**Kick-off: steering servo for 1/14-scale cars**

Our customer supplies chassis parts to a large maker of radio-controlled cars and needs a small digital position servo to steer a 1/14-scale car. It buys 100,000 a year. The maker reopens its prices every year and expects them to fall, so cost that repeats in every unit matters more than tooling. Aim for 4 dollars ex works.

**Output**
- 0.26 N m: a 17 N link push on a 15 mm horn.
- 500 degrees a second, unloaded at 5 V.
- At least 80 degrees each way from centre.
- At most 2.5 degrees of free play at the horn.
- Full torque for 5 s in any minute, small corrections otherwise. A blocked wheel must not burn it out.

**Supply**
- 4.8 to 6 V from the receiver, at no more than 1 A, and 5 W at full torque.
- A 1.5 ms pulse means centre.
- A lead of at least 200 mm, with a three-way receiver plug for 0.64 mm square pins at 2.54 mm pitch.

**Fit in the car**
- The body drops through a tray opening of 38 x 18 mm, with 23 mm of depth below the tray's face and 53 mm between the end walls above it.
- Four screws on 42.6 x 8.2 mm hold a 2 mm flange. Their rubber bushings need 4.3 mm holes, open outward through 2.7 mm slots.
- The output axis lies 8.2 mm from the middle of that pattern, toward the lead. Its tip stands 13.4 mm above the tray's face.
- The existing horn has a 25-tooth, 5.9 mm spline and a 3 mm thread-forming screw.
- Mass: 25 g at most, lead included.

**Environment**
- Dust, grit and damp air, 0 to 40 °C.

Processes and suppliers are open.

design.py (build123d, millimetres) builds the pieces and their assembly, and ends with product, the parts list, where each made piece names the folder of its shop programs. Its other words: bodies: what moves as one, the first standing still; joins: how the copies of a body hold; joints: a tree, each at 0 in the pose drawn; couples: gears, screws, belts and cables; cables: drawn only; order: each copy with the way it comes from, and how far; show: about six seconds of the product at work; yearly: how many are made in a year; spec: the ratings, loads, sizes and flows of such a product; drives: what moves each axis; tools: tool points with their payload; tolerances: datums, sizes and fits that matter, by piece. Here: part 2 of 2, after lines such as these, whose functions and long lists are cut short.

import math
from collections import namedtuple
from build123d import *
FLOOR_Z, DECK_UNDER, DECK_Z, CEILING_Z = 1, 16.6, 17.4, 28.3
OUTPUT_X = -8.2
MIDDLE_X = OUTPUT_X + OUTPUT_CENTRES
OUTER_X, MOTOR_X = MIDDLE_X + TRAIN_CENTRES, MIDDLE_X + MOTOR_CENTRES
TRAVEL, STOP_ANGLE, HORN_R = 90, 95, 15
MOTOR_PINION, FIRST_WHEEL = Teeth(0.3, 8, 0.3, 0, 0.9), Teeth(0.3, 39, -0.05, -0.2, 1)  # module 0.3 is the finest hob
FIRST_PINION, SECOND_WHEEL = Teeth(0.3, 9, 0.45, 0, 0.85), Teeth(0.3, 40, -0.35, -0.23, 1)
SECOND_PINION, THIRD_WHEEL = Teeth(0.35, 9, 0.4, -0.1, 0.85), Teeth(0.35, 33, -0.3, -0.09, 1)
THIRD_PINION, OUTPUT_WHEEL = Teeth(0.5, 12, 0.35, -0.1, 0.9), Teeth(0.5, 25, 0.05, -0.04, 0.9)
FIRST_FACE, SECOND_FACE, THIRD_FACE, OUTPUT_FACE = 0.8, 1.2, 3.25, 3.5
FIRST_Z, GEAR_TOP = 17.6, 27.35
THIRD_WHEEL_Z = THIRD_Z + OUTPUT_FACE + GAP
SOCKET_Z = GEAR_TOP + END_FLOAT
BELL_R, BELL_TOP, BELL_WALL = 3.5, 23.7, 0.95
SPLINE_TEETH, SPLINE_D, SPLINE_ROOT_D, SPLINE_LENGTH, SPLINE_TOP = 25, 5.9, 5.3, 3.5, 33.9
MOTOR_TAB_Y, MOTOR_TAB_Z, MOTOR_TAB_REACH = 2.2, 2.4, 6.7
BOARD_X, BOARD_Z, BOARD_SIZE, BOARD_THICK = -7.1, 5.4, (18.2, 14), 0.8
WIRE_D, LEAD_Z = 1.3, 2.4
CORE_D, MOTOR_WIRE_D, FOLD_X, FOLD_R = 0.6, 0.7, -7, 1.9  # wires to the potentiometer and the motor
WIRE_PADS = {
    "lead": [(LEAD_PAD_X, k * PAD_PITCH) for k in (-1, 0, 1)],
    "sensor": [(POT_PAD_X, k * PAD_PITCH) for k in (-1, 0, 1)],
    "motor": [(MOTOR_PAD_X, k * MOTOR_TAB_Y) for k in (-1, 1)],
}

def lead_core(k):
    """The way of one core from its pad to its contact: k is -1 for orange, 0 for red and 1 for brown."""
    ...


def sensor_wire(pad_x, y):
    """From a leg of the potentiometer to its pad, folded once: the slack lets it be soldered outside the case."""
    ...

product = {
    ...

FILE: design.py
    "bodies": {
        "case": ["Middle case-1"],
        "output": ["Output gear-1", "Potentiometer shaft-1"],
        "third gear": ["Third gear-1"],
        "second gear": ["Second gear-1"],
        "first gear": ["First gear-1"],
        "rotor": ["Motor rotor-1", "Motor pinion-1"],
    },
    "joins": [
        ["Motor can-1", "Middle case-1", "glue"],
        ["Motor pinion-1", "Motor rotor-1", "press"],
        ["Output bush-1", "Top cover-1", "press"],  # it is also shut in between the cover's lip and the gear's shoulder
        ["Middle pin-1", "Middle case-1", "press"],
        ["Outer pin-1", "Middle case-1", "press"],
        ["Output gear-1", "Potentiometer shaft-1", "press"],
        ["Label-1", "Top cover-1", "glue"],
        ["Board pad-1", "Control board-1", "glue"],
    ],
    "joints": [
        {"name": "output", "type": "hinge", "on": "case", "moves": "output", "at": [OUTPUT_X, 0, SOCKET_Z], "axis": [0, 0, 1], "range": [-TRAVEL, TRAVEL]},
        {"name": "third gear", "type": "hinge", "on": "case", "moves": "third gear", "at": [MIDDLE_X, 0, THIRD_WHEEL_Z], "axis": [0, 0, 1]},
        {"name": "second gear", "type": "hinge", "on": "case", "moves": "second gear", "at": [OUTER_X, 0, BELL_TOP], "axis": [0, 0, 1]},
        {"name": "first gear", "type": "hinge", "on": "case", "moves": "first gear", "at": [MIDDLE_X, 0, FIRST_Z + FIRST_FACE], "axis": [0, 0, 1]},
        {"name": "rotor", "type": "hinge", "on": "case", "moves": "rotor", "at": [MOTOR_X, 0, DECK_UNDER], "axis": [0, 0, 1]},
    ],
    "couples": [
        {"follows": "third gear", "drive": "output", "ratio": -OUTPUT_WHEEL.count / THIRD_PINION.count, "between": ["Third gear-1", "Output gear-1"]},
        {"follows": "second gear", "drive": "third gear", "ratio": -THIRD_WHEEL.count / SECOND_PINION.count, "between": ["Second gear-1", "Third gear-1"]},
        {"follows": "first gear", "drive": "second gear", "ratio": -SECOND_WHEEL.count / FIRST_PINION.count, "between": ["First gear-1", "Second gear-1"]},
        {"follows": "rotor", "drive": "first gear", "ratio": -FIRST_WHEEL.count / MOTOR_PINION.count, "between": ["Motor pinion-1", "First gear-1"]},
    ],
    # The motor gives 2.86 mN m an ampere above 0.13 A; x 166 x 0.75 through four meshes = 0.355 N m an ampere. The rated 0.26 N m takes 0.86 A.
    # Behind lead and bridge (4.6 ohms in all) it would stall at 0.32 N m on 4.8 V and 0.42 on 6 V; the driver holds it to 0.94 A, 0.29 N m.
    # Unloaded at 5 V: 13800 rpm against the train's drag / 166 = 500 degrees a second. At the rated torque: 125, and 245 at 6 V.
    # Holding the rated torque, with the train's friction helping, takes 0.7 W. Driving against it takes 2.9 W and, as on any such servo, is for
    # short spells: thermistor R5 turns the current down as the motor's can passes 65 C, to a quarter at 80 C. Its putty is not drawn
    "drives": [{"joint": "output", "by": ["Motor can-1", "Motor rotor-1"], "rated": 0.26, "peak": 0.29, "speed": 500, "brake": False}],
    "tools": [{"on": "Output gear-1", "at": [OUTPUT_X, -HORN_R, SPLINE_TOP], "payload_kg": 1.7}],  # the rated torque at the eye of the user's horn
    # Rails
    #   +BATT: 4.8 to 6 V, 1 A from the receiver; plug, red and brown cores (26 AWG, 2.2 A), pads J1.2 and J1.3
    #   +3V3:  3.3 V, 10 mA from regulator U2, for the controller U1, the potentiometer and the current limit's reference
    # Motor: 3.9 ohms, limited to 0.94 A; bridge driver U3 (3.7 A; brake, dead time, short-circuit and heat cut-outs), pads M1, two wires (28 AWG, 1.4 A)
    # Potentiometer: pads RV1 (ground, wiper, 3.3 V), three wires; the wiper goes to U1's converter
    # Command pulse: orange core, pad J1.1, R1 to U1's interrupt pin. There is no holding brake, fan or stop button: pulling the plug cuts the drive.
    # The servo has no fuse or cell of its own. No protection depends on U1, whose firmware is not part of this design
    "cables": [
        *[{"d": WIRE_D, "finish": colour, "through": lead_core(k)} for k, colour in ((-1, "#ff7f32 plastic"), (0, "#e03a34 plastic"), (1, "#7c3028 plastic"))],
        *[{"d": CORE_D, "finish": colour, "through": sensor_wire(*pad)} for pad, colour in zip(WIRE_PADS["sensor"], ("black plastic", "white plastic", "red plastic"))],
        *[{"d": MOTOR_WIRE_D, "finish": colour, "through": [["case", [MOTOR_X - MOTOR_TAB_REACH, y, MOTOR_TAB_Z], [-1, 0, 0]], ["case", [x, y, BOARD_Z], [0, 0, 1]]]}
          for (x, y), colour in zip(WIRE_PADS["motor"], ("red plastic", "blue plastic"))],
    ],
    "order": [
        {"put": ["Middle case-1"]},
        {"put": ["Potentiometer body-1", "Potentiometer shaft-1"], "from": [0, 0, -1], "travel": 30},
        {"put": ["Sensor screw-1", "Sensor screw-2"], "from": [0, 0, -1], "travel": 20},
        {"group": "board", "steps": [{"put": ["Control board-1"]}, {"put": ["Board pad-1"], "from": [0, 0, -1], "travel": 5}]},
        {"put": ["@board"], "from": [0, 0, -1], "travel": 10},  # lead and sensor wires are soldered before, the motor's once it is in
        {"put": ["Grommet-1"], "from": [0, 0, -1], "travel": 6},  # it is already threaded on the lead
        {"group": "motor", "steps": [{"put": ["Motor can-1", "Motor rotor-1"]}, {"put": ["Motor pinion-1"], "from": [0, 0, 1], "travel": 5}]},
        {"put": ["@motor"], "from": [0, 0, -1], "travel": 25},
        {"put": ["Bottom cover-1"], "from": [0, 0, -1], "travel": 10},
        {"put": ["Middle pin-1", "Outer pin-1"], "from": [0, 0, 1], "travel": 15},
        {"put": ["First gear-1"], "from": [0, 0, 1], "travel": 15},
        {"put": ["Second gear-1"], "from": [0, 0, 1], "travel": 12},
        {"put": ["Output gear-1"], "from": [0, 0, 1], "travel": 12},
        {"put": ["Third gear-1"], "from": [0, 0, 1], "travel": 15},
        {"group": "cover", "steps": [{"put": ["Top cover-1"]}, {"put": ["Output bush-1"], "from": [0, 0, -1], "travel": 15}]},
        {"put": ["@cover"], "from": [0, 0, 1], "travel": 20},
        {"put": [f"Case screw-{n}" for n in (1, 2, 3, 4)], "from": [0, 0, -1], "travel": 26},
        {"put": ["Label-1"], "from": [0, 0, 1], "travel": 6},
        {"put": ["Plug housing-1", "Plug contact-1", "Plug contact-2", "Plug contact-3"], "from": [0, 1, 0], "travel": 10},  # it comes crimped on the lead
    ],
    "show": [
        {"move": {"output": TRAVEL}, "seconds": 1.2},
        {"move": {"output": -TRAVEL}, "seconds": 2},
        {"move": {"output": 45}, "seconds": 1.4},
        {"move": {"output": -20}, "seconds": 0.8},
        {"move": {"output": 0}, "seconds": 0.6},
    ],
    "spec": {
        "grams": 22,
        "volts": 6,
        "watts": 5,
        "loads": [{"joint": "output", "newton_metres": 0.26}, {"on": "Output gear-1", "newtons": 17, "way": [1, 0, 0], "at": [OUTPUT_X, 0, SPLINE_TOP]}],  # the link's push on the horn
    },
}
